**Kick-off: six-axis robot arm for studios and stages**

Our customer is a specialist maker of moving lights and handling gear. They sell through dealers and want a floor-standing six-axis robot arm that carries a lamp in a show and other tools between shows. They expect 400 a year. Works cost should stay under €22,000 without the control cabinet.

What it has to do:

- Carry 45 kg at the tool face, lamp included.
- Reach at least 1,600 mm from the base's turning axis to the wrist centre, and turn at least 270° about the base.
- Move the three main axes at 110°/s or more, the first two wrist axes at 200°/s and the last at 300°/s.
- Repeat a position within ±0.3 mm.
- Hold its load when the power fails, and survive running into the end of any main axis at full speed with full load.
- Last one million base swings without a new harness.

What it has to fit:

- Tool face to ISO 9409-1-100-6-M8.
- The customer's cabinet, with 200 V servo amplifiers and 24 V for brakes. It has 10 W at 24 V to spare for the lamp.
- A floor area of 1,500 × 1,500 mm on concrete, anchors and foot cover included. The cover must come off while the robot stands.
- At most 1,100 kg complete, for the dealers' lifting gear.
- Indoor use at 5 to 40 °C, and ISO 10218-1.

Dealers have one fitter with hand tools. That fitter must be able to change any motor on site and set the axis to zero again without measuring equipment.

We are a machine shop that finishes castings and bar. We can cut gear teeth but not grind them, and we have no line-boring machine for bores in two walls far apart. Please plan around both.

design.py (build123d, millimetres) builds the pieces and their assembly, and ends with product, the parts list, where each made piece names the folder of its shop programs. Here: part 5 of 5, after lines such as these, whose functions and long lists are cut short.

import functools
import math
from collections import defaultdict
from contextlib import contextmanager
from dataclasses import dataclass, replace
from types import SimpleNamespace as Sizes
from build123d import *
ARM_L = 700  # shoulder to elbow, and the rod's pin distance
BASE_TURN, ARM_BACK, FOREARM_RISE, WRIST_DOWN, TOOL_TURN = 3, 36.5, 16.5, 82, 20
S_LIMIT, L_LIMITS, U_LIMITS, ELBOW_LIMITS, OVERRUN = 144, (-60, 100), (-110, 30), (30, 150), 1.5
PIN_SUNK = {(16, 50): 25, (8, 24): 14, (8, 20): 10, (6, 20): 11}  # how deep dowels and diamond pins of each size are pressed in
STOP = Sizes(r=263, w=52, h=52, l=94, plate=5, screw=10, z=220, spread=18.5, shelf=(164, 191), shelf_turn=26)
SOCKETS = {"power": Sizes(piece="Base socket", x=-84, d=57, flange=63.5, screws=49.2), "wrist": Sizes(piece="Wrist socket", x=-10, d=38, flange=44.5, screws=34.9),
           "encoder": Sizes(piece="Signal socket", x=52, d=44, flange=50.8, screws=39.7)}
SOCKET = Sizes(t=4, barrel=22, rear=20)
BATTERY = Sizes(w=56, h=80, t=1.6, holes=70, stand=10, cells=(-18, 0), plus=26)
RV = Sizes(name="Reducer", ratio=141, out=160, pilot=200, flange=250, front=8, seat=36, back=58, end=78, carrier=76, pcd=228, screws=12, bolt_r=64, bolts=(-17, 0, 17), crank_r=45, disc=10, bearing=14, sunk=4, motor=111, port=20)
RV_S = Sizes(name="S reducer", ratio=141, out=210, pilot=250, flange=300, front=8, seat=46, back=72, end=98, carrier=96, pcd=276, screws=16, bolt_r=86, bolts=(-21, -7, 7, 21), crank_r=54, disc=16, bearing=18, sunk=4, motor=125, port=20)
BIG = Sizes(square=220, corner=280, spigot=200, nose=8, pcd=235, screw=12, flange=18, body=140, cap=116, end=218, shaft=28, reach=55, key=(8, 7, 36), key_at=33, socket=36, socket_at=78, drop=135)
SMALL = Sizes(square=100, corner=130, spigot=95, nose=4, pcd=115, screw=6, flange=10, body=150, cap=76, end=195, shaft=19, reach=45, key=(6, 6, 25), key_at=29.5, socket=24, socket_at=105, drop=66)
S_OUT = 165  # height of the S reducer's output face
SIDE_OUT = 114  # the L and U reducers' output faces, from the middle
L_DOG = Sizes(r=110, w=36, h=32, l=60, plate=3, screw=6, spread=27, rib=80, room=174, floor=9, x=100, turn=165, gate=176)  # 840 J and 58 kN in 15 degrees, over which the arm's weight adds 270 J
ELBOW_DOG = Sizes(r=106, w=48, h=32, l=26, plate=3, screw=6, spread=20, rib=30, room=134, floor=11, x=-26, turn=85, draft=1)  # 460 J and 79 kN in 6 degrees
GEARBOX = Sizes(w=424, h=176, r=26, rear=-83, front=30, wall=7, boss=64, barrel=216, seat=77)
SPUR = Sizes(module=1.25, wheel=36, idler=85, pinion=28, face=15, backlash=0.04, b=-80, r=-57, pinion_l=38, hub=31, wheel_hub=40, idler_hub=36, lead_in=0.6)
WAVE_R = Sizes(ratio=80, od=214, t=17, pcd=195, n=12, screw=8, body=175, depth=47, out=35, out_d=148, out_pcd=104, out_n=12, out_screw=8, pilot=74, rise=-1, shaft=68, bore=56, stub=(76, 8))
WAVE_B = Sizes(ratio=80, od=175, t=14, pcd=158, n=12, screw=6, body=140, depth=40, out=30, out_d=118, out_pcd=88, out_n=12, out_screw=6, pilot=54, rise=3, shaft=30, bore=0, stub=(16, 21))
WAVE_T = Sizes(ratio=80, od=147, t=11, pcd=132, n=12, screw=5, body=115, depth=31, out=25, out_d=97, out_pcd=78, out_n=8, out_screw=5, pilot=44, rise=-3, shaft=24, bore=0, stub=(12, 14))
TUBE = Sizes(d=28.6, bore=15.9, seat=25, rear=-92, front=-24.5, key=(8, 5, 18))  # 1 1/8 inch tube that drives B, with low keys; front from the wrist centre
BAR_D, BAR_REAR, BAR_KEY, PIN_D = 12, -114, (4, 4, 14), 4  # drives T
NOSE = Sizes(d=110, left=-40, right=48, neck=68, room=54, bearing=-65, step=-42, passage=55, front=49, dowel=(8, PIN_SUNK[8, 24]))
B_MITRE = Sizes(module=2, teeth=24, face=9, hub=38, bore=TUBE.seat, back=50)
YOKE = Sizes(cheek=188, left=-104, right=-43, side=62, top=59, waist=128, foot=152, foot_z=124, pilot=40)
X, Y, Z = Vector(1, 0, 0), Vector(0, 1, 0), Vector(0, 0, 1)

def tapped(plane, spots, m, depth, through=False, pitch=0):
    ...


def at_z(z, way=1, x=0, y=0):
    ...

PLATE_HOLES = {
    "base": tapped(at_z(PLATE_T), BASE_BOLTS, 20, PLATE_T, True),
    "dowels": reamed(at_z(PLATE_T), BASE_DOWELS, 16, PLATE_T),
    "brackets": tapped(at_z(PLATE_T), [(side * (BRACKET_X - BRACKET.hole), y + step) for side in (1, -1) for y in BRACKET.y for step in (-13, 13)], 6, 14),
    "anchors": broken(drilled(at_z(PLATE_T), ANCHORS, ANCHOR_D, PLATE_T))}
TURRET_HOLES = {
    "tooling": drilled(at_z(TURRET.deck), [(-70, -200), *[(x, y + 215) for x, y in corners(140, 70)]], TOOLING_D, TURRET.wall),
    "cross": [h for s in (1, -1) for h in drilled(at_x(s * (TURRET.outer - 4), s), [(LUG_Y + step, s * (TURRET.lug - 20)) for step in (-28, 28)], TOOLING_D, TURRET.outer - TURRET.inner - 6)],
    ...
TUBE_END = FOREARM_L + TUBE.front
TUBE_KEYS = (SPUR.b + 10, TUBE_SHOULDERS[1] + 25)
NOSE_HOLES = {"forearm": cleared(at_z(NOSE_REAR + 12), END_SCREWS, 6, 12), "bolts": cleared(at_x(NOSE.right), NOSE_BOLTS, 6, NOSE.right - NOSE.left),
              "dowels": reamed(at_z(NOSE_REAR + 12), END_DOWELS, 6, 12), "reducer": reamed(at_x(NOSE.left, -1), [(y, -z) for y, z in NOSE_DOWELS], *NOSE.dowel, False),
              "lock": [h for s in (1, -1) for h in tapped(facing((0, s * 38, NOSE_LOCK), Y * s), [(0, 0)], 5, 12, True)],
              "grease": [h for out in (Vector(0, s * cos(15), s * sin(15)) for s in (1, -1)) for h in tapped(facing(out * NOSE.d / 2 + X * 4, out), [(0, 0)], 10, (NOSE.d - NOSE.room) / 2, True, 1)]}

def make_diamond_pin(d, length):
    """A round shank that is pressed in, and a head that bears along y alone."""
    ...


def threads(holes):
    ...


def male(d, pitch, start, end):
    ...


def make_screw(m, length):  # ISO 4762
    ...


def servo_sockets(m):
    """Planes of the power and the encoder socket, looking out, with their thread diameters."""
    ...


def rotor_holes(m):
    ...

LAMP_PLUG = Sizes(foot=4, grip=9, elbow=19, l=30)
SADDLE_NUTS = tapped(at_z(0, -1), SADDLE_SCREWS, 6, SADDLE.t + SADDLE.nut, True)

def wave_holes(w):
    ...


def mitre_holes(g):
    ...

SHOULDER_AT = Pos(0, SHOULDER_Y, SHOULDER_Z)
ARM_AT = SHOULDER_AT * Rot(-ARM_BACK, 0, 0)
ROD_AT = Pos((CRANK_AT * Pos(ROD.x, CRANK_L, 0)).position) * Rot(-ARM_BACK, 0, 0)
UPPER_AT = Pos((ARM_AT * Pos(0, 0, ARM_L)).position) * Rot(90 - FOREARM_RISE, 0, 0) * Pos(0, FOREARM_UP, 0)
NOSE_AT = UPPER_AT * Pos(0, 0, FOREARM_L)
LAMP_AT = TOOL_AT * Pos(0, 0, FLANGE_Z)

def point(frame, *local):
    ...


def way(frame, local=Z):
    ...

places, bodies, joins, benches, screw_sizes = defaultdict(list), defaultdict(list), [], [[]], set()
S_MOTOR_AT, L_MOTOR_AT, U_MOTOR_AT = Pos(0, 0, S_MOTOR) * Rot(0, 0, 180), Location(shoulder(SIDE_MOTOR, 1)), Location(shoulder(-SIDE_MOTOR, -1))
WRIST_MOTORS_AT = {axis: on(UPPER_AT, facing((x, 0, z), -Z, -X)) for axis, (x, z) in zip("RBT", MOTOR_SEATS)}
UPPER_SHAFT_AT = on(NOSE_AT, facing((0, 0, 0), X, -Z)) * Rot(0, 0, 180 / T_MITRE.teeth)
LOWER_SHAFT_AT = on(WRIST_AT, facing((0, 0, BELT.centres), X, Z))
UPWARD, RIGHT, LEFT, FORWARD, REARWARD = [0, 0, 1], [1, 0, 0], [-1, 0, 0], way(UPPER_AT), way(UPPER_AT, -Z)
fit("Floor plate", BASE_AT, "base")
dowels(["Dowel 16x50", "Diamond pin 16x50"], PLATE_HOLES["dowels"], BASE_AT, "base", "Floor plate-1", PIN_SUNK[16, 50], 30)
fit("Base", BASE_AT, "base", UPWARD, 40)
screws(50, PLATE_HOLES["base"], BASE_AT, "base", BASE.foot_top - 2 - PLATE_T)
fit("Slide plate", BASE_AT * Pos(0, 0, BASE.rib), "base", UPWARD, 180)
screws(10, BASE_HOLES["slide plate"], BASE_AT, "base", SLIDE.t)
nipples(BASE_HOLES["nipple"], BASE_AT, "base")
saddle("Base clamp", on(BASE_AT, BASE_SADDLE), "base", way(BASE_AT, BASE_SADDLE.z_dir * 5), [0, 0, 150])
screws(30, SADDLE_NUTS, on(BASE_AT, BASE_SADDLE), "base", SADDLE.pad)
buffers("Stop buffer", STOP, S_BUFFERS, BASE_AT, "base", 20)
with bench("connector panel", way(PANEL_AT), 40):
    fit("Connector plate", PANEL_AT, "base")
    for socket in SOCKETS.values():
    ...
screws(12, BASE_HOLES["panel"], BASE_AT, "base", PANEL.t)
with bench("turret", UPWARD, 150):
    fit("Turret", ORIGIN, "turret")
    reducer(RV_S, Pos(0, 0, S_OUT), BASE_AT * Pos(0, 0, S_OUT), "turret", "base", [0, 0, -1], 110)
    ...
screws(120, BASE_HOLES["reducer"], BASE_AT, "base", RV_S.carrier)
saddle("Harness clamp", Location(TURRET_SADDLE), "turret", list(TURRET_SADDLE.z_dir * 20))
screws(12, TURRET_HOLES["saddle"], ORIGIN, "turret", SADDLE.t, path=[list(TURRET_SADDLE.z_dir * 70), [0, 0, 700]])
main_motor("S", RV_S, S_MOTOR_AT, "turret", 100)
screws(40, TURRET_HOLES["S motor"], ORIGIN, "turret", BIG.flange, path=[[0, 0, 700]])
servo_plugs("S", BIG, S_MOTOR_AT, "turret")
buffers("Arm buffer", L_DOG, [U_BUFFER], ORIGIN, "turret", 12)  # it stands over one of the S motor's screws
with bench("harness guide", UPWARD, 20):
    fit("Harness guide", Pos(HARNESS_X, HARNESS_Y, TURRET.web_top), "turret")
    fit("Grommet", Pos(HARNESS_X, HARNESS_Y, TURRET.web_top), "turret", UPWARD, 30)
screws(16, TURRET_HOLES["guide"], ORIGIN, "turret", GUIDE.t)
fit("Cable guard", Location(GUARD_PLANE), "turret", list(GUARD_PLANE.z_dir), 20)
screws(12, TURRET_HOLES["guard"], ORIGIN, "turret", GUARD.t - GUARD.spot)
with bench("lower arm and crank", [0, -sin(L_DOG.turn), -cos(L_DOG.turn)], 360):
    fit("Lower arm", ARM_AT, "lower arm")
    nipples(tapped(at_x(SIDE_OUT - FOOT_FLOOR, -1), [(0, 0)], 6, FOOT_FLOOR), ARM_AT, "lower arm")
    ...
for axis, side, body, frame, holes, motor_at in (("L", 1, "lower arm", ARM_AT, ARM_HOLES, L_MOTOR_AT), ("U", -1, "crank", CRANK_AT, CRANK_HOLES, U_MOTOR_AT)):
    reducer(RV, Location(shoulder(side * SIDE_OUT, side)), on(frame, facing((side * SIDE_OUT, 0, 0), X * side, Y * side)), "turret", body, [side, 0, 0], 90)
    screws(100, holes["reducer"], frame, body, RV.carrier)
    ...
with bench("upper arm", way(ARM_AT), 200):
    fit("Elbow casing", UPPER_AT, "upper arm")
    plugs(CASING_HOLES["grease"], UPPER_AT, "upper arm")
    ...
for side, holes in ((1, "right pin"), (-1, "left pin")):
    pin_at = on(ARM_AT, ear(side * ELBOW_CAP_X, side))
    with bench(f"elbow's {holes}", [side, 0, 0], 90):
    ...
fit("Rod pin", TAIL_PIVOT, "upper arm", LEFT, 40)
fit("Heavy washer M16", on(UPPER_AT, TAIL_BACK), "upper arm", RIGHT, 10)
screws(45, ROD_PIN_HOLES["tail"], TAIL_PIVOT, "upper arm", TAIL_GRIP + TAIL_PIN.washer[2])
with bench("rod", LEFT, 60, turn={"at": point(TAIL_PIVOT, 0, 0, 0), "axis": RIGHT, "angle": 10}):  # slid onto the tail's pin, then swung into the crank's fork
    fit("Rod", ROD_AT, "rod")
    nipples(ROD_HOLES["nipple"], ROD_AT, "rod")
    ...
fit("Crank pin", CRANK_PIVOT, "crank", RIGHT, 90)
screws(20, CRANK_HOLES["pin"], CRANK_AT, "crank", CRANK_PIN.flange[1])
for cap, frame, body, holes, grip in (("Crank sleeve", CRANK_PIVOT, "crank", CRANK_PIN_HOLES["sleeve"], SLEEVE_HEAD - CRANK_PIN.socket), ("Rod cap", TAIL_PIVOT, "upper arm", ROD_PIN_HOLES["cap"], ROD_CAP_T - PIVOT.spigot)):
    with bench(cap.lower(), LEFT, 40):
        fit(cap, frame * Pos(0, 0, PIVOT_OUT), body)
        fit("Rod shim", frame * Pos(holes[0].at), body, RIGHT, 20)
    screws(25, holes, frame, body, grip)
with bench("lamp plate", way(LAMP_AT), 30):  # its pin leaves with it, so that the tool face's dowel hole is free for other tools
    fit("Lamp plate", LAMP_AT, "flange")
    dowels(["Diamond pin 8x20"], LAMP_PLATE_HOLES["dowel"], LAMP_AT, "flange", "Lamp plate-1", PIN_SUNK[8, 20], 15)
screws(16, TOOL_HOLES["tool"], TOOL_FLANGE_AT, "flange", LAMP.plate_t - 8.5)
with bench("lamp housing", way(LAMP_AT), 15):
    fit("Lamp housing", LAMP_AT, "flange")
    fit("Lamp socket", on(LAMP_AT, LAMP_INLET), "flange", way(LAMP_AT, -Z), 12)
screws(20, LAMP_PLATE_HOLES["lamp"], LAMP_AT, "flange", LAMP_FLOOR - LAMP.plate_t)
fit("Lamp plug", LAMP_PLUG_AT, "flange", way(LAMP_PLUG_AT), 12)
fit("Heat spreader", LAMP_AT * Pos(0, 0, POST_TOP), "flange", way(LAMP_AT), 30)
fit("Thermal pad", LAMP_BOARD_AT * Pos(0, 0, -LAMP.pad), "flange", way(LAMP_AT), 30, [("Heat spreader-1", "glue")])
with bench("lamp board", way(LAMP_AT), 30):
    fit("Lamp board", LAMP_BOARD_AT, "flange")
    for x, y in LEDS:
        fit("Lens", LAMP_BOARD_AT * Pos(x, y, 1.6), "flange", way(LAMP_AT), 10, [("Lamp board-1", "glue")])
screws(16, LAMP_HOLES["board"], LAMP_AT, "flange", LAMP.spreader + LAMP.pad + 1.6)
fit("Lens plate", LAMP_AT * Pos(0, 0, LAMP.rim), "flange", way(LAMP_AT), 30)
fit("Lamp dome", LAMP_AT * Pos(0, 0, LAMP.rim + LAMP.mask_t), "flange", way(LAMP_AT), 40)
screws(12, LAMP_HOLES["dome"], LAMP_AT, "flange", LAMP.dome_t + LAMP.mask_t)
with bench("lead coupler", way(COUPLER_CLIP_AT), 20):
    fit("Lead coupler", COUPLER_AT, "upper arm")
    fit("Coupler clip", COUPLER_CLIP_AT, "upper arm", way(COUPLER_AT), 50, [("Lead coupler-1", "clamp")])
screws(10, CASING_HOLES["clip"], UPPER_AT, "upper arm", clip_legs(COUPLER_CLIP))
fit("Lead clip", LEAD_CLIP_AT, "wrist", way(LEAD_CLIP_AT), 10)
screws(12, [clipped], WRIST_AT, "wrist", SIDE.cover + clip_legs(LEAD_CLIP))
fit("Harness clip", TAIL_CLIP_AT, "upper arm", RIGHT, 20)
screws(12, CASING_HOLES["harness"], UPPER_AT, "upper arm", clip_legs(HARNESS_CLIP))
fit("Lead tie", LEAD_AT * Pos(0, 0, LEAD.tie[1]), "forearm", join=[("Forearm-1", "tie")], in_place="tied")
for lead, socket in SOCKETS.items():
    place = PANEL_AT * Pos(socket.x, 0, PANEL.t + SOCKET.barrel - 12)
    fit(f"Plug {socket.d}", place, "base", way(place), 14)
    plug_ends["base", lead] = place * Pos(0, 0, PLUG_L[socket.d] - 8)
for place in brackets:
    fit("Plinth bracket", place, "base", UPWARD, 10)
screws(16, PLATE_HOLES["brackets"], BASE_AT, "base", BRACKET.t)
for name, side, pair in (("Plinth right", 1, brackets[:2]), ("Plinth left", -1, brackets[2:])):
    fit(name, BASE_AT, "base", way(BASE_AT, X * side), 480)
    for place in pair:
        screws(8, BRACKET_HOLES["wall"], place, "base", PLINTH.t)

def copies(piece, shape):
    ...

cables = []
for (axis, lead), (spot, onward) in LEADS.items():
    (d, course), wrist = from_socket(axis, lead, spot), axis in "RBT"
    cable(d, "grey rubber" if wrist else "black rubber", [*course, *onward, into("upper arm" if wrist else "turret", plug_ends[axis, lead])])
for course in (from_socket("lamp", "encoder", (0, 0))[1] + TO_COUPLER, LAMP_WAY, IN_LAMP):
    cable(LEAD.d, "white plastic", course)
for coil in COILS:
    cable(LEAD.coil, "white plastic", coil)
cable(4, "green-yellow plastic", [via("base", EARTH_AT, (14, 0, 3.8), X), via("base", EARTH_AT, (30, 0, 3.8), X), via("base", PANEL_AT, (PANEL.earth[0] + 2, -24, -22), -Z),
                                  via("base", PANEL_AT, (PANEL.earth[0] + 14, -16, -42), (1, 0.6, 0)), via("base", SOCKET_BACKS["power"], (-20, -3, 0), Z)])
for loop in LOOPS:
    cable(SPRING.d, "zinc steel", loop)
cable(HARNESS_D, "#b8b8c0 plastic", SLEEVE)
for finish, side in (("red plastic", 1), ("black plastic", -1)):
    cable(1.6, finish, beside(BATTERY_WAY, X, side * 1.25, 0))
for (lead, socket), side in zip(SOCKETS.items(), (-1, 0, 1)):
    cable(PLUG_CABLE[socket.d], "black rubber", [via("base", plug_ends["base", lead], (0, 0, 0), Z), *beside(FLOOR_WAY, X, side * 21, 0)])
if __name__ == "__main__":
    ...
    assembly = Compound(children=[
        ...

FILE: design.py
        *copies("Diamond pin 8x24", make_diamond_pin(8, 24)),  # Diamond pin 8x24
        *copies("Diamond pin 8x20", make_diamond_pin(8, 20)),  # Diamond pin 8x20
        *copies("Diamond pin 6x20", make_diamond_pin(6, 20)),  # Diamond pin 6x20
        *copies("Screw M3x6", make_screw(3, 6)),  # Screw M3x6
        *copies("Screw M3x8", make_screw(3, 8)),  # Screw M3x8
        *copies("Screw M4x8", make_screw(4, 8)),  # Screw M4x8
        *copies("Screw M4x10", make_screw(4, 10)),  # Screw M4x10
        *copies("Screw M4x12", make_screw(4, 12)),  # Screw M4x12
        *copies("Screw M4x16", make_screw(4, 16)),  # Screw M4x16
        *copies("Screw M4x20", make_screw(4, 20)),  # Screw M4x20
        *copies("Screw M5x8", make_screw(5, 8)),  # Screw M5x8
        *copies("Screw M5x12", make_screw(5, 12)),  # Screw M5x12
        *copies("Screw M5x16", make_screw(5, 16)),  # Screw M5x16
        *copies("Screw M5x20", make_screw(5, 20)),  # Screw M5x20
        *copies("Screw M6x8", make_screw(6, 8)),  # Screw M6x8
        *copies("Screw M6x12", make_screw(6, 12)),  # Screw M6x12
        *copies("Screw M6x16", make_screw(6, 16)),  # Screw M6x16
        *copies("Screw M6x20", make_screw(6, 20)),  # Screw M6x20
        *copies("Screw M6x25", make_screw(6, 25)),  # Screw M6x25
        *copies("Screw M6x30", make_screw(6, 30)),  # Screw M6x30
        *copies("Screw M6x40", make_screw(6, 40)),  # Screw M6x40
        *copies("Screw M6x100", make_screw(6, 100)),  # Screw M6x100
        *copies("Screw M8x16", make_screw(8, 16)),  # Screw M8x16
        *copies("Screw M8x25", make_screw(8, 25)),  # Screw M8x25
        *copies("Screw M8x30", make_screw(8, 30)),  # Screw M8x30
        *copies("Screw M8x35", make_screw(8, 35)),  # Screw M8x35
        *copies("Screw M8x60", make_screw(8, 60)),  # Screw M8x60
        *copies("Screw M10x20", make_screw(10, 20)),  # Screw M10x20
        *copies("Screw M10x25", make_screw(10, 25)),  # Screw M10x25
        *copies("Screw M10x45", make_screw(10, 45)),  # Screw M10x45
        *copies("Screw M12x40", make_screw(12, 40)),  # Screw M12x40
        *copies("Screw M12x100", make_screw(12, 100)),  # Screw M12x100
        *copies("Screw M12x120", make_screw(12, 120)),  # Screw M12x120
        *copies("Screw M16x45", make_screw(16, 45)),  # Screw M16x45
        *copies("Screw M20x50", make_screw(20, 50)),  # Screw M20x50
    ])

    def made(name, material, finish):
        return {name: {"folder": name.lower().replace(" ", "_"), "material": material, "finish": finish}}

    def bought(name, sold_as, material, finish, **more):
        return {name: {"bought": sold_as, "material": material, "finish": finish, **more}}

    def hinge(name, on_body, moves, frame, axis=Z, **more):
        return {"name": name, "type": "hinge", "on": on_body, "moves": moves, "at": point(frame, 0, 0, 0), "axis": way(frame, axis), **more}

    def motor(kind, sold_as, size, grams):
        sockets = [male(d, 1.5 if d > 20 else 1, plane.offset(16).origin, plane.offset(3).origin) for plane, d in servo_sockets(size)]
        return {**bought(f"{kind} motor frame", sold_as, "aluminium", "#14141c paint", grams=grams[0], threads=sockets),
                **bought(f"{kind} motor stator", sold_as, "electrical steel and copper", "copper", grams=grams[1]),
                **bought(f"{kind} motor rotor", sold_as, "steel", "bright steel", grams=grams[2], threads=threads(rotor_holes(size))),
                **bought(f"{kind} motor brake", sold_as, "steel", "zinc steel", grams=grams[3]),
                **bought(f"{kind} motor encoder", sold_as, "plastic", "green plastic", grams=grams[4])}

    def wave(axis, sold_as, size, grams, finish="blackened steel"):
        holes = wave_holes(size)
        return {**bought(f"{axis} reducer housing", sold_as, "alloy steel", finish, grams=grams[0], threads=threads(holes["cover"])),
                **bought(f"{axis} reducer output", sold_as, "bearing steel", "bright steel", grams=grams[1], threads=threads(holes["output"])),
                **bought(f"{axis} reducer input", sold_as, "alloy steel", "bright steel", grams=grams[2], threads=threads(holes["input"]))}

    def cycloidal(rv, rating, grams):
        sold_as = f"cycloidal reducer, two-stage RV type, {rv.ratio} to 1, {rating}, output seal and input gear"
        parts = (("case", "bearing steel", "blackened steel"), ("carrier", "alloy steel", "bright steel"), ("main bearing", "bearing steel", "ground steel"),
                 ("cycloid disc", "bearing steel", "ground steel"), ("crankshaft", "bearing steel", "grey steel"), ("input gear", "alloy steel", "grey steel"))
        return {f"{rv.name} {part}": {"bought": sold_as, "material": material, "finish": finish, "grams": mass} for (part, material, finish), mass in zip(parts, grams)}

    def rings(kind, sold_as):
        return {f"Bearing {kind} {part} ring": {"bought": sold_as, **({} if sold_as.startswith("BEARING") else {"material": "bearing steel 100Cr6", "finish": "ground steel"})} for part in ("outer", "inner")}

    WHITE, IRON, DUCTILE, CAST_AL = "#f0efe6 paint", "cast iron", "ductile iron", "aluminium A356"
    TENSIONING, CLAMP = "eccentric belt tensioner, plain roller 32 x 16 on a sealed ball bearing, M4", "cable saddle clamp 80 x 30 with a split rubber insert for 3 x 24"
    STEADY = "drive shaft steady: oil-filled sintered bronze bush 12 x 14 x 20, 6 m/s, bonded in a rubber sleeve for a 15.9 bore"
    piece_list = [
        made("Floor plate", "mild steel S235", "#2a2426 paint"), made("Plinth right", "steel DC01", "#e2dfd4 paint"), made("Plinth left", "steel DC01", "#e2dfd4 paint"),
        made("Plinth bracket", "mild steel S235", "zinc steel"), made("Base", IRON, "#1c1c1e paint"), made("Slide plate", "steel DC01", "zinc steel"), made("Connector plate", "mild steel S235", "zinc steel"),
        made("Battery board", "FR4", "green plastic"), made("Turret", DUCTILE, WHITE), made("Motor adapter", CAST_AL, WHITE), made("Cable guard", CAST_AL, "#fafafa paint"),
        made("Harness guide", "mild steel S235", WHITE), made("Harness hanger", "mild steel S235", "zinc steel"), made("Lower arm", CAST_AL, WHITE), made("Crank", DUCTILE, WHITE), made("Rod", DUCTILE, WHITE),
        made("Rod pin", "alloy steel 42CrMo4", "bright steel"), made("Crank pin", "alloy steel 42CrMo4", "bright steel"), made("Crank sleeve", "alloy steel 42CrMo4", "bright steel"), made("Rod cap", "steel C45", WHITE),
        made("Elbow pin", "steel C45", WHITE), made("Elbow shim", "steel DC01", "ground steel"), made("Idler gear", "alloy steel 42CrMo4", "bright steel"), made("Idler stud", "steel C45", "bright steel"),
        made("Elbow casing", CAST_AL, WHITE), made("Motor plate", CAST_AL, WHITE), made("Wrist pinion", "alloy steel 42CrMo4", "bright steel"),
        made("B gear", "alloy steel 42CrMo4", "bright steel"), made("R gear", "alloy steel 42CrMo4", "bright steel"), made("R flange", "aluminium 6061-T6", WHITE),
        made("Forearm", CAST_AL, WHITE), made("B drive tube", "alloy steel 42CrMo4", "bright steel"), made("T drive bar", "alloy steel 42CrMo4", "ground steel"),
        made("T coupling", "steel C45", "blackened steel"), made("Cross shaft", "alloy steel 42CrMo4", "bright steel"), made("Wrist nose", CAST_AL, WHITE), made("Wrist yoke", CAST_AL, WHITE),
        made("Side case", CAST_AL, WHITE), made("Side cover", "aluminium 5052-H32", WHITE), made("Trunnion", "aluminium 7075-T6", WHITE), made("Ring cover", "aluminium 6061-T6", WHITE),
        made("Tool flange", "steel C45", WHITE), made("Lamp plate", "aluminium 6061-T6", WHITE), made("Lamp housing", CAST_AL, "#e6e2d6 paint"), made("Lamp board", "FR4", "white plastic"),
        made("Heat spreader", "aluminium 5052-H32", "bright aluminium"), made("Lens plate", "aluminium 5052-H32", "#ffffff paint"), made("Lamp dome", "acrylic", "clear"),
        *[made(f"Diamond pin {d}x{length}", "alloy steel 42CrMo4", "ground steel") for d, length in PIN_SUNK],
        cycloidal(RV, "1568 N m, with main bearings for 3920 N m", (7200, 6400, 650, 1250, 620, 380)),
        # With 45 kg at full reach the arm tilts this unit's bearings with 2,360 N m at rest, 5,480 when S swings as L and U speed up, and 6,370 with both at their peak
        cycloidal(RV_S, "3136 N m, with main bearings for 7056 N m", (11200, 14600, 1100, 3400, 880, 380)),
        motor("Main", "AC servo motor 200 V 3.2 kW, flat type, 15.3 N m at 2000 rpm, 3000 rpm at most, with thermal protector, 24 V brake of 20 N m, oil seal and absolute encoder", BIG, (5200, 8300, 4300, 2400, 300)),
        motor("Wrist", "AC servo motor 200 V 1 kW, 3.2 N m at 3000 rpm, 4500 rpm at most, with thermal protector, 24 V brake of 4 N m, oil seal and absolute encoder", SMALL, (1400, 2200, 1500, 750, 150)),
        # With 45 kg the forearm tilts this unit's bearing with 580 N m at rest, and with 1,290 when L and U speed up together
        wave("R", "strain wave reducer, hollow unit 50, 80 to 1, 372 N m, bore 56, with crossed roller bearing for 1487 N m", WAVE_R, (9600, 3200, 1200), WHITE),
        wave("B", "strain wave reducer, input-shaft unit 40, 80 to 1, 206 N m, with crossed roller bearing and two dowel holes", WAVE_B, (3900, 2100, 1000)),
        wave("T", "strain wave reducer, input-shaft unit 32, 80 to 1, 118 N m, with crossed roller bearing", WAVE_T, (2000, 1150, 550), WHITE),
        bought("B mitre gear", "mitre gear module 2, 24 teeth, hardened, bore 25 with keyway 8 wide", "alloy steel", "grey steel", threads=threads(mitre_holes(B_MITRE))),
        bought("B input mitre gear", "mitre gear module 2, 24 teeth, hardened, bore 16", "alloy steel", "grey steel"),
        bought("T mitre gear", "mitre gear module 1.5, 20 teeth, hardened, bore 12", "alloy steel", "grey steel"),
        bought("Large pulley", "timing pulley HTD 5M, 32 teeth, 15 mm belt, no flanges, bore 12", "aluminium", "aluminium"), bought("Small pulley", "timing pulley HTD 5M, 28 teeth, 15 mm belt, bore 12", "aluminium", "aluminium"),
        bought("Belt", "timing belt round-tooth 5 mm, 15 wide, endless, 320 long, 64 teeth", "rubber", "black rubber", flexible=True),
        bought("Belt tensioner hub", TENSIONING, "steel", "zinc steel"), bought("Belt tensioner roller", TENSIONING, "steel", "bright steel"),
        bought("Bar bush", STEADY, "sintered bronze", "bronze"), bought("Bar bush sleeve", STEADY, "rubber NBR", "black rubber"),
        rings("6013", "ball bearing 6013 C3, 65 x 100 x 18, sealed"), rings("6810", "thin section bearing 50 x 65 x 7, radial, 6.1 kN, sealed"), rings("6205", "BEARING 6205"), rings("6007", "ball bearing 6007 C3, 35 x 62 x 14, sealed"), rings("6001", "BEARING 6001"),
        rings("32008", "taper roller bearing 32008, 40 x 68 x 19"), rings("32005", "taper roller bearing 32005, 25 x 47 x 15"),
        rings("6801", "ball bearing 6801, 12 x 21 x 5, sealed"), bought("Elbow seal", "rotary shaft seal 50 x 68 x 8, type A, nbr", "rubber", "black rubber"),
        bought("Rod seal", "rotary shaft seal 35 x 47 x 4.5, type A, nbr", "rubber", "black rubber"), bought("Tube seal", "rotary shaft seal 28 x 47 x 7, type A, fkm", "rubber FKM", "brown rubber"),
        bought("Rod shim", "shim ring 18 x 25 x 1, steel, DIN 988", "steel", "bright steel"),
        bought("Nose cap", "bore sealing cap 55 x 7, nbr on steel", "rubber", "#d4d4d8 paint"), *[bought(f"O-ring {d}", f"O-ring {d} x 3, NBR", "rubber NBR", "black rubber") for d in (195, 245)],
        bought("Grommet", "split rubber grommet for a 36 mm sleeve, 46 mm hole", "rubber", "grey rubber"),
        bought("Lamp socket", "round connector M12, 3 poles, panel plug with an M12 x 1.5 shank, 60 V 4 A", "brass", "nickel", threads=[male(12, 1.5, (0, 0, 0), (0, 0, -8)), male(12, 1, (0, 0, LAMP_PLUG.foot + LAMP_PLUG.grip), (0, 0, LAMP_PLUG.foot - 1))]),
        bought("Lamp plug", "round connector M12, 3 poles, angled cable socket, 60 V 4 A", "PA6", "white plastic", threads=threads(tapped(at_z(0, -1), [(0, 0)], 12, LAMP_PLUG.grip, pitch=1))),
        bought("Lead coupler", "round connector M12, 3 poles, cable plug and cable socket, 60 V 4 A", "PA6", "white plastic"), bought("Coupler clip", "nylon P-clip 15 mm, 12 wide, M4", "PA6", "white plastic", flexible=True),
        bought("Lens", "LED lens 46 mm with holder", "acrylic", "#6a5ae8 plastic"), bought("Thermal pad", "insulating thermal pad 0.5 mm, 3 W/m K, self-adhesive, die-cut", "silicone", "grey rubber"),
        bought("Lead clip", "nylon P-clip 4 mm, 10 wide, M4", "PA6", "white plastic", flexible=True),
        *[bought(name, f"polyurethane block buffer {b.w} x {b.h} x {b.l}, {grade}, on a steel plate for M{b.screw}", "polyurethane on steel", "#d8902a plastic")
          for name, b, grade in (("Stop buffer", STOP, "90 Shore A, 1130 J"), ("Arm buffer", L_DOG, "65 Shore D, 840 J"), ("Elbow buffer", ELBOW_DOG, "65 Shore D, 460 J"))],
        bought("Harness clip", "steel P-clip cable clamp 36 mm, band 15 x 0.8, M6, DIN 3016", "steel", "zinc steel", flexible=True),
        bought("Snap ring", "shaft circlip without lugs SW 50, 2.3 x 1.5, groove 48.8 x 1.6", "spring steel", "blackened steel"),
        bought("Harness clamp", CLAMP, "steel", "zinc steel"), bought("Harness clamp insert", CLAMP, "rubber NBR", "black rubber"),
        bought("Base clamp", CLAMP + " and M6 weld nuts", "steel", "zinc steel", threads=threads(SADDLE_NUTS)), bought("Base clamp insert", CLAMP + " and M6 weld nuts", "rubber NBR", "black rubber"),
        bought("Lead tie", "cable tie 4.8 x 380", "PA6", "white plastic", flexible=True), bought("Earth terminal", "crimp ring terminal M5, yellow, 4-6 mm2", "copper, tinned", "tin", grams=1.6),
        *[bought(socket.piece, f"round connector MIL-C-5015, box socket, keyed, thread {socket.d}, {insert}", "aluminium", "#4a4f3c paint", grams=grams, threads=[male(socket.d, 1.5, (0, 0, SOCKET.barrel), (0, 0, SOCKET.t + 4))])
          for socket, insert, grams in zip(SOCKETS.values(), ("insert 36-78, 12 contacts of size 8 and 2 of size 16, 250 V 46 A", "insert 24-28, 24 contacts of size 16, 250 V 13 A", "insert 28-15, 35 contacts of size 16, 50 V 5 A"), (200, 90, 120))],
        *[bought(f"Plug {d}", f"round connector MIL-C-5015, cable plug, keyed, thread {d}, {rating}", "aluminium", "zinc steel" if d == 20 else "#14141c paint", grams=grams,
                 threads=threads(tapped(at_z(0, -1), [(0, 0)], d, 12, pitch=1.5 if d > 20 else 1)))
          for d, rating, grams in ((57, "250 V 46 A", 340), (44, "50 V 5 A", 210), (38, "250 V 13 A", 170), (36, "250 V 46 A", 170), (24, "250 V 23 A", 70), (20, "250 V 5 A", 30))],
        *[bought(f"Key {w}x{h}x{length}", f"parallel key DIN 6885 A {w} x {h} x {length}", "steel C45", "bright steel") for w, h, length in (BIG.key, SMALL.key, BAR_KEY)],
        bought("Key 8x5x18", "low parallel key DIN 6885-3 A 8 x 5 x 18", "steel C45", "bright steel"),
        bought("Grease nipple", "grease nipple M6, DIN 71412 A, straight", "steel", "zinc steel", grams=3.1, threads=[male(6, 1, (0, 0, 0), (0, 0, -5.5))]),
        *[bought(f"Spring pin 4x{length}", f"slotted spring pin ISO 8752 4 x {length}, heavy duty, 11.24 kN", "spring steel", "blackened steel") for length in (20, 30)],
        bought("Heavy washer M16", "heavy washer DIN 6340 M16, 45 x 6, hardened", "steel C45", "blackened steel"),
        bought("Large washer M5", "large washer ISO7093 M5, 15 x 1", "mild steel", "zinc steel"), {"Washer M5": {"bought": "ISO7089 M5"}, "Lock nut M5": {"bought": "ISO7040 M5"}},
        bought("Stand-off", "hexagon standoff M3 x 10, tapped through", "brass", "brass", threads=threads(tapped(at_z(BATTERY.stand), [(0, 0)], 3, BATTERY.stand))),
        bought("Grease plug", "taper screw plug DIN906 M10x1, steel, hexagon socket 5", "steel", "zinc steel", threads=[male(10, 1, (0, 0, 0), (0, 0, -8))]),
        {f"Set screw {size}": {"bought": f"ISO4026 {size}"} for size in ("M5x5", "M5x8", "M5x10")},
        {f"Dowel {size}": {"bought": f"ISO2338 {size}"} for size in ("16x50", "6x20")},
        {f"Screw M{m}x{length}": {"bought": f"ISO4762 M{m}x{length}", "finish": "blackened steel" if m >= 12 else "zinc steel"} for m, length in screw_sizes}]

    ARM_STILL = {"S": 0, "L": 0, "U": 0}
    ELBOW_RANGE = [angle + s * OVERRUN - (90 - ARM_BACK + FOREARM_RISE) for angle, s in zip(ELBOW_LIMITS, (-1, 1))]
    WHEEL_RATIO, PINION_RATIO = -SPUR.wheel / SPUR.idler, -SPUR.idler / SPUR.pinion
    product = {
        "name": "Motoman SK45 six-axis robot with stage lamp",
        "yearly": 400,
        "pieces": {name: entry for group in piece_list for name, entry in group.items()},
        "bodies": dict(bodies),
        "joins": joins,
        "joints": [
            hinge("S", "base", "turret", Pos(0, 0, S_OUT), range=[BASE_TURN - S_LIMIT, BASE_TURN + S_LIMIT]),
            # L and U limit each other: each reaches its own limits only while the other keeps the elbow within its range, at whose ends the crank's buffers meet the lower arm
            hinge("L", "turret", "lower arm", SHOULDER_AT * Pos(SIDE_OUT, 0, 0), X, range=[ARM_BACK + lean for lean in L_LIMITS], after={"U": -20 - FOREARM_RISE}),
            hinge("U", "turret", "crank", SHOULDER_AT * Pos(-SIDE_OUT, 0, 0), -X, range=[rise - FOREARM_RISE for rise in U_LIMITS], after={"L": ARM_BACK + 40}),
            hinge("rod", "crank", "rod", ROD_AT, X),
            hinge("elbow", "lower arm", "upper arm", ARM_AT * Pos(0, 0, ARM_L), -X, range=ELBOW_RANGE),
            hinge("R", "upper arm", "forearm", R_UNIT_AT, range=[-350, 350], after=ARM_STILL),
            hinge("B", "forearm", "wrist", NOSE_AT, X, range=[-125 - WRIST_DOWN, 125 - WRIST_DOWN], after={**ARM_STILL, "R": 0}),
            hinge("T", "wrist", "flange", T_UNIT_AT, range=[-350 - TOOL_TURN, 350 - TOOL_TURN]),
            hinge("S rotor", "turret", "S rotor", S_MOTOR_AT), hinge("L rotor", "turret", "L rotor", L_MOTOR_AT), hinge("U rotor", "turret", "U rotor", U_MOTOR_AT),
            hinge("R input", "upper arm", "R input", R_UNIT_AT), hinge("R rotor", "upper arm", "R rotor", WRIST_MOTORS_AT["R"], -Z),
            hinge("B input", "forearm", "B input", B_UNIT_AT), hinge("B tube", "forearm", "B tube", NOSE_AT * Pos(0, 0, NOSE.bearing)), hinge("B gear", "upper arm", "B gear", UPPER_AT * Pos(0, 0, GEARBOX.rear)),
            hinge("B rotor", "upper arm", "B rotor", WRIST_MOTORS_AT["B"], -Z), hinge("R idler", "upper arm", "R idler", idler_at["R"], -Z), hinge("B idler", "upper arm", "B idler", idler_at["B"]),
            hinge("tensioner", "wrist", "tensioner", TENSIONER_AT),
            hinge("T input", "wrist", "T input", T_UNIT_AT), hinge("T lower shaft", "wrist", "T lower shaft", LOWER_SHAFT_AT * Pos(0, 0, YOKE.side)),
            hinge("T upper shaft", "forearm", "T upper shaft", UPPER_SHAFT_AT * Pos(0, 0, YOKE.side)), hinge("T bar", "forearm", "T bar", UPPER_AT * Pos(0, 0, TUBE_END))],
        "loops": [{"between": ["rod", "upper arm"], "at": point(ROD_AT, 0, 0, ARM_L), "axis": RIGHT},
                  # The key that ties the B gear to its tube, which the forearm also carries round
                  {"between": ["B gear", "B tube"], "at": point(UPPER_AT, TUBE.seat / 2, 0, TUBE_KEYS[0]), "axis": FORWARD}],
        "couples": [
            {"follows": "S rotor", "drive": "S", "ratio": -RV_S.ratio, "between": ["S reducer input gear-1", "S reducer crankshaft-1"], "unit": True},
            {"follows": "L rotor", "drive": "L", "ratio": RV.ratio, "between": ["Reducer input gear-1", "Reducer crankshaft-1"], "unit": True},
            {"follows": "U rotor", "drive": "U", "ratio": RV.ratio, "between": ["Reducer input gear-2", "Reducer crankshaft-4"], "unit": True},
            {"follows": "R input", "drive": "R", "ratio": -WAVE_R.ratio, "between": ["R reducer input-1", "R reducer output-1"], "unit": True},
            {"follows": "R idler", "drive": "R input", "ratio": WHEEL_RATIO, "between": ["Idler gear-1", "R gear-1"]},
            {"follows": "R rotor", "drive": "R idler", "ratio": PINION_RATIO, "between": ["Wrist pinion-1", "Idler gear-1"]},
            {"follows": "B input", "drive": "B", "ratio": WAVE_B.ratio + 1, "between": ["B reducer input-1", "B reducer housing-1"], "unit": True},
            {"follows": "B tube", "drive": "B input", "ratio": -1, "between": ["B mitre gear-1", "B input mitre gear-1"]},
            {"follows": "B idler", "drive": "B gear", "ratio": WHEEL_RATIO, "between": ["Idler gear-2", "B gear-1"]},
            {"follows": "B rotor", "drive": "B idler", "ratio": PINION_RATIO, "between": ["Wrist pinion-2", "Idler gear-2"]},
            {"follows": "T input", "drive": "T", "ratio": -WAVE_T.ratio, "between": ["T reducer input-1", "T reducer output-1"], "unit": True},
            {"follows": "T lower shaft", "drive": "T input", "ratio": -1, "between": ["T mitre gear-4", "T mitre gear-2"]},
            {"follows": "T upper shaft", "drive": "T lower shaft", "between": ["Large pulley-1", "Small pulley-1"], "belt": "Belt-1"},
            {"follows": "tensioner", "drive": "T lower shaft", "between": ["Belt tensioner roller-1", "Small pulley-1"], "belt": "Belt-1", "crossed": True},
            {"follows": "T bar", "drive": "T upper shaft", "ratio": 1, "between": ["T mitre gear-1", "T mitre gear-3"]}],
        # Ratings are the lower of motor x ratio x efficiency and what the reducer bears
        "drives": [
            {"joint": "S", "by": ["Main motor stator-1", "Main motor rotor-1"], "rated": 1568, "peak": 3920, "speed": 127, "brake": True},
            {"joint": "L", "by": ["Main motor stator-2", "Main motor rotor-2"], "rated": 1568, "peak": 3920, "speed": 127, "brake": True},
            {"joint": "U", "by": ["Main motor stator-3", "Main motor rotor-3"], "rated": 1568, "peak": 3920, "speed": 127, "brake": True},
            {"joint": "R", "by": ["Wrist motor stator-1", "Wrist motor rotor-1"], "rated": 220, "peak": 660, "speed": 225, "brake": True},
            {"joint": "B", "by": ["Wrist motor stator-2", "Wrist motor rotor-2"], "rated": 206, "peak": 519, "speed": 230, "brake": True, "with": "R"},
            {"joint": "T", "by": ["Wrist motor stator-3", "Wrist motor rotor-3"], "rated": 118, "peak": 304, "speed": 350, "brake": True, "with": "R"}],  # and with B
        "tools": [{"on": "Tool flange-1", "at": point(LAMP_AT, 0, 0, 0), "payload_kg": 45}],
        # Supply, from the cabinet through the base's three sockets:
        #   200 V 3-phase from three amplifiers through nine size 8 contacts of the base socket: 21 A (60 A peak) to each of S, L and U on 4 x 4 mm2; a tenth is the earth
        #   200 V 3-phase from three amplifiers through nine contacts of the wrist socket: 6 A (18 A peak) to each of R, B and T on 4 x 1.5 mm2; three more are their earths
        #   24 V 4 A from the brake supply, switched axis by axis: one pair in each motor's power lead; S, L and U take the base socket's last four contacts, with one return, and the wrist six of its own
        #   5 V 2 A from the axis board: one pair and one data pair in each encoder lead
        #   3.6 V 0.12 mA from the battery board's two cells to the encoder socket, which keeps the six position counts for five years without mains
        #   24 V 0.35 A from the cabinet's I/O supply through the encoder socket, the coupler on the upper arm and the lamp's plug to the lamp board
        #   Each of these rails has its breaker or fuse in the cabinet; the earth core goes to the stud on the connector plate, and in each power lead to its motor's frame
        #   The cabinet's two-channel stop circuit opens the amplifiers' contactors and the brake supply
        "cables": cables,
        "order": benches[0],
        "show": [{"light": True, "seconds": 0.4}, {"move": {"S": -50, "L": 45, "U": -20, "R": 0, "B": -30, "T": 0}, "seconds": 1.3}, {"move": {"S": 45, "L": 70, "U": -25, "R": 70, "B": -110, "T": 120}, "seconds": 1.6},
                 {"move": {"S": 20, "L": 20, "U": -10, "R": -70, "B": -140, "T": -90}, "seconds": 1.5}, {"move": {"S": 0, "L": 0, "U": 0, "R": 0, "B": 0, "T": 0}, "seconds": 1.3}],
        "carries": [{"on": ["Tool flange-1"], "newtons": 441}],
        # The nose's two pin holes are reamed in one holding with the bore that takes the B reducer's pilot
        "tolerances": {"Wrist nose": {"general": "ISO 2768-mK", "datums": [[NOSE.left, 0, -WAVE_B.out_pcd / 2], [NOSE.left + 2, 0, NOSE.room / 2]],
                                      "features": [{"at": list(h.at + h.way * h.depth / 2), "size": "H7", "position": 0.05} for h in NOSE_HOLES["reducer"]]}},
        "stands": False,
        "mounted": ["Floor plate-1"],
        "spec": {"grams": 960000, "mates": [["Tool flange-1", "PCD 100"]]},
    }
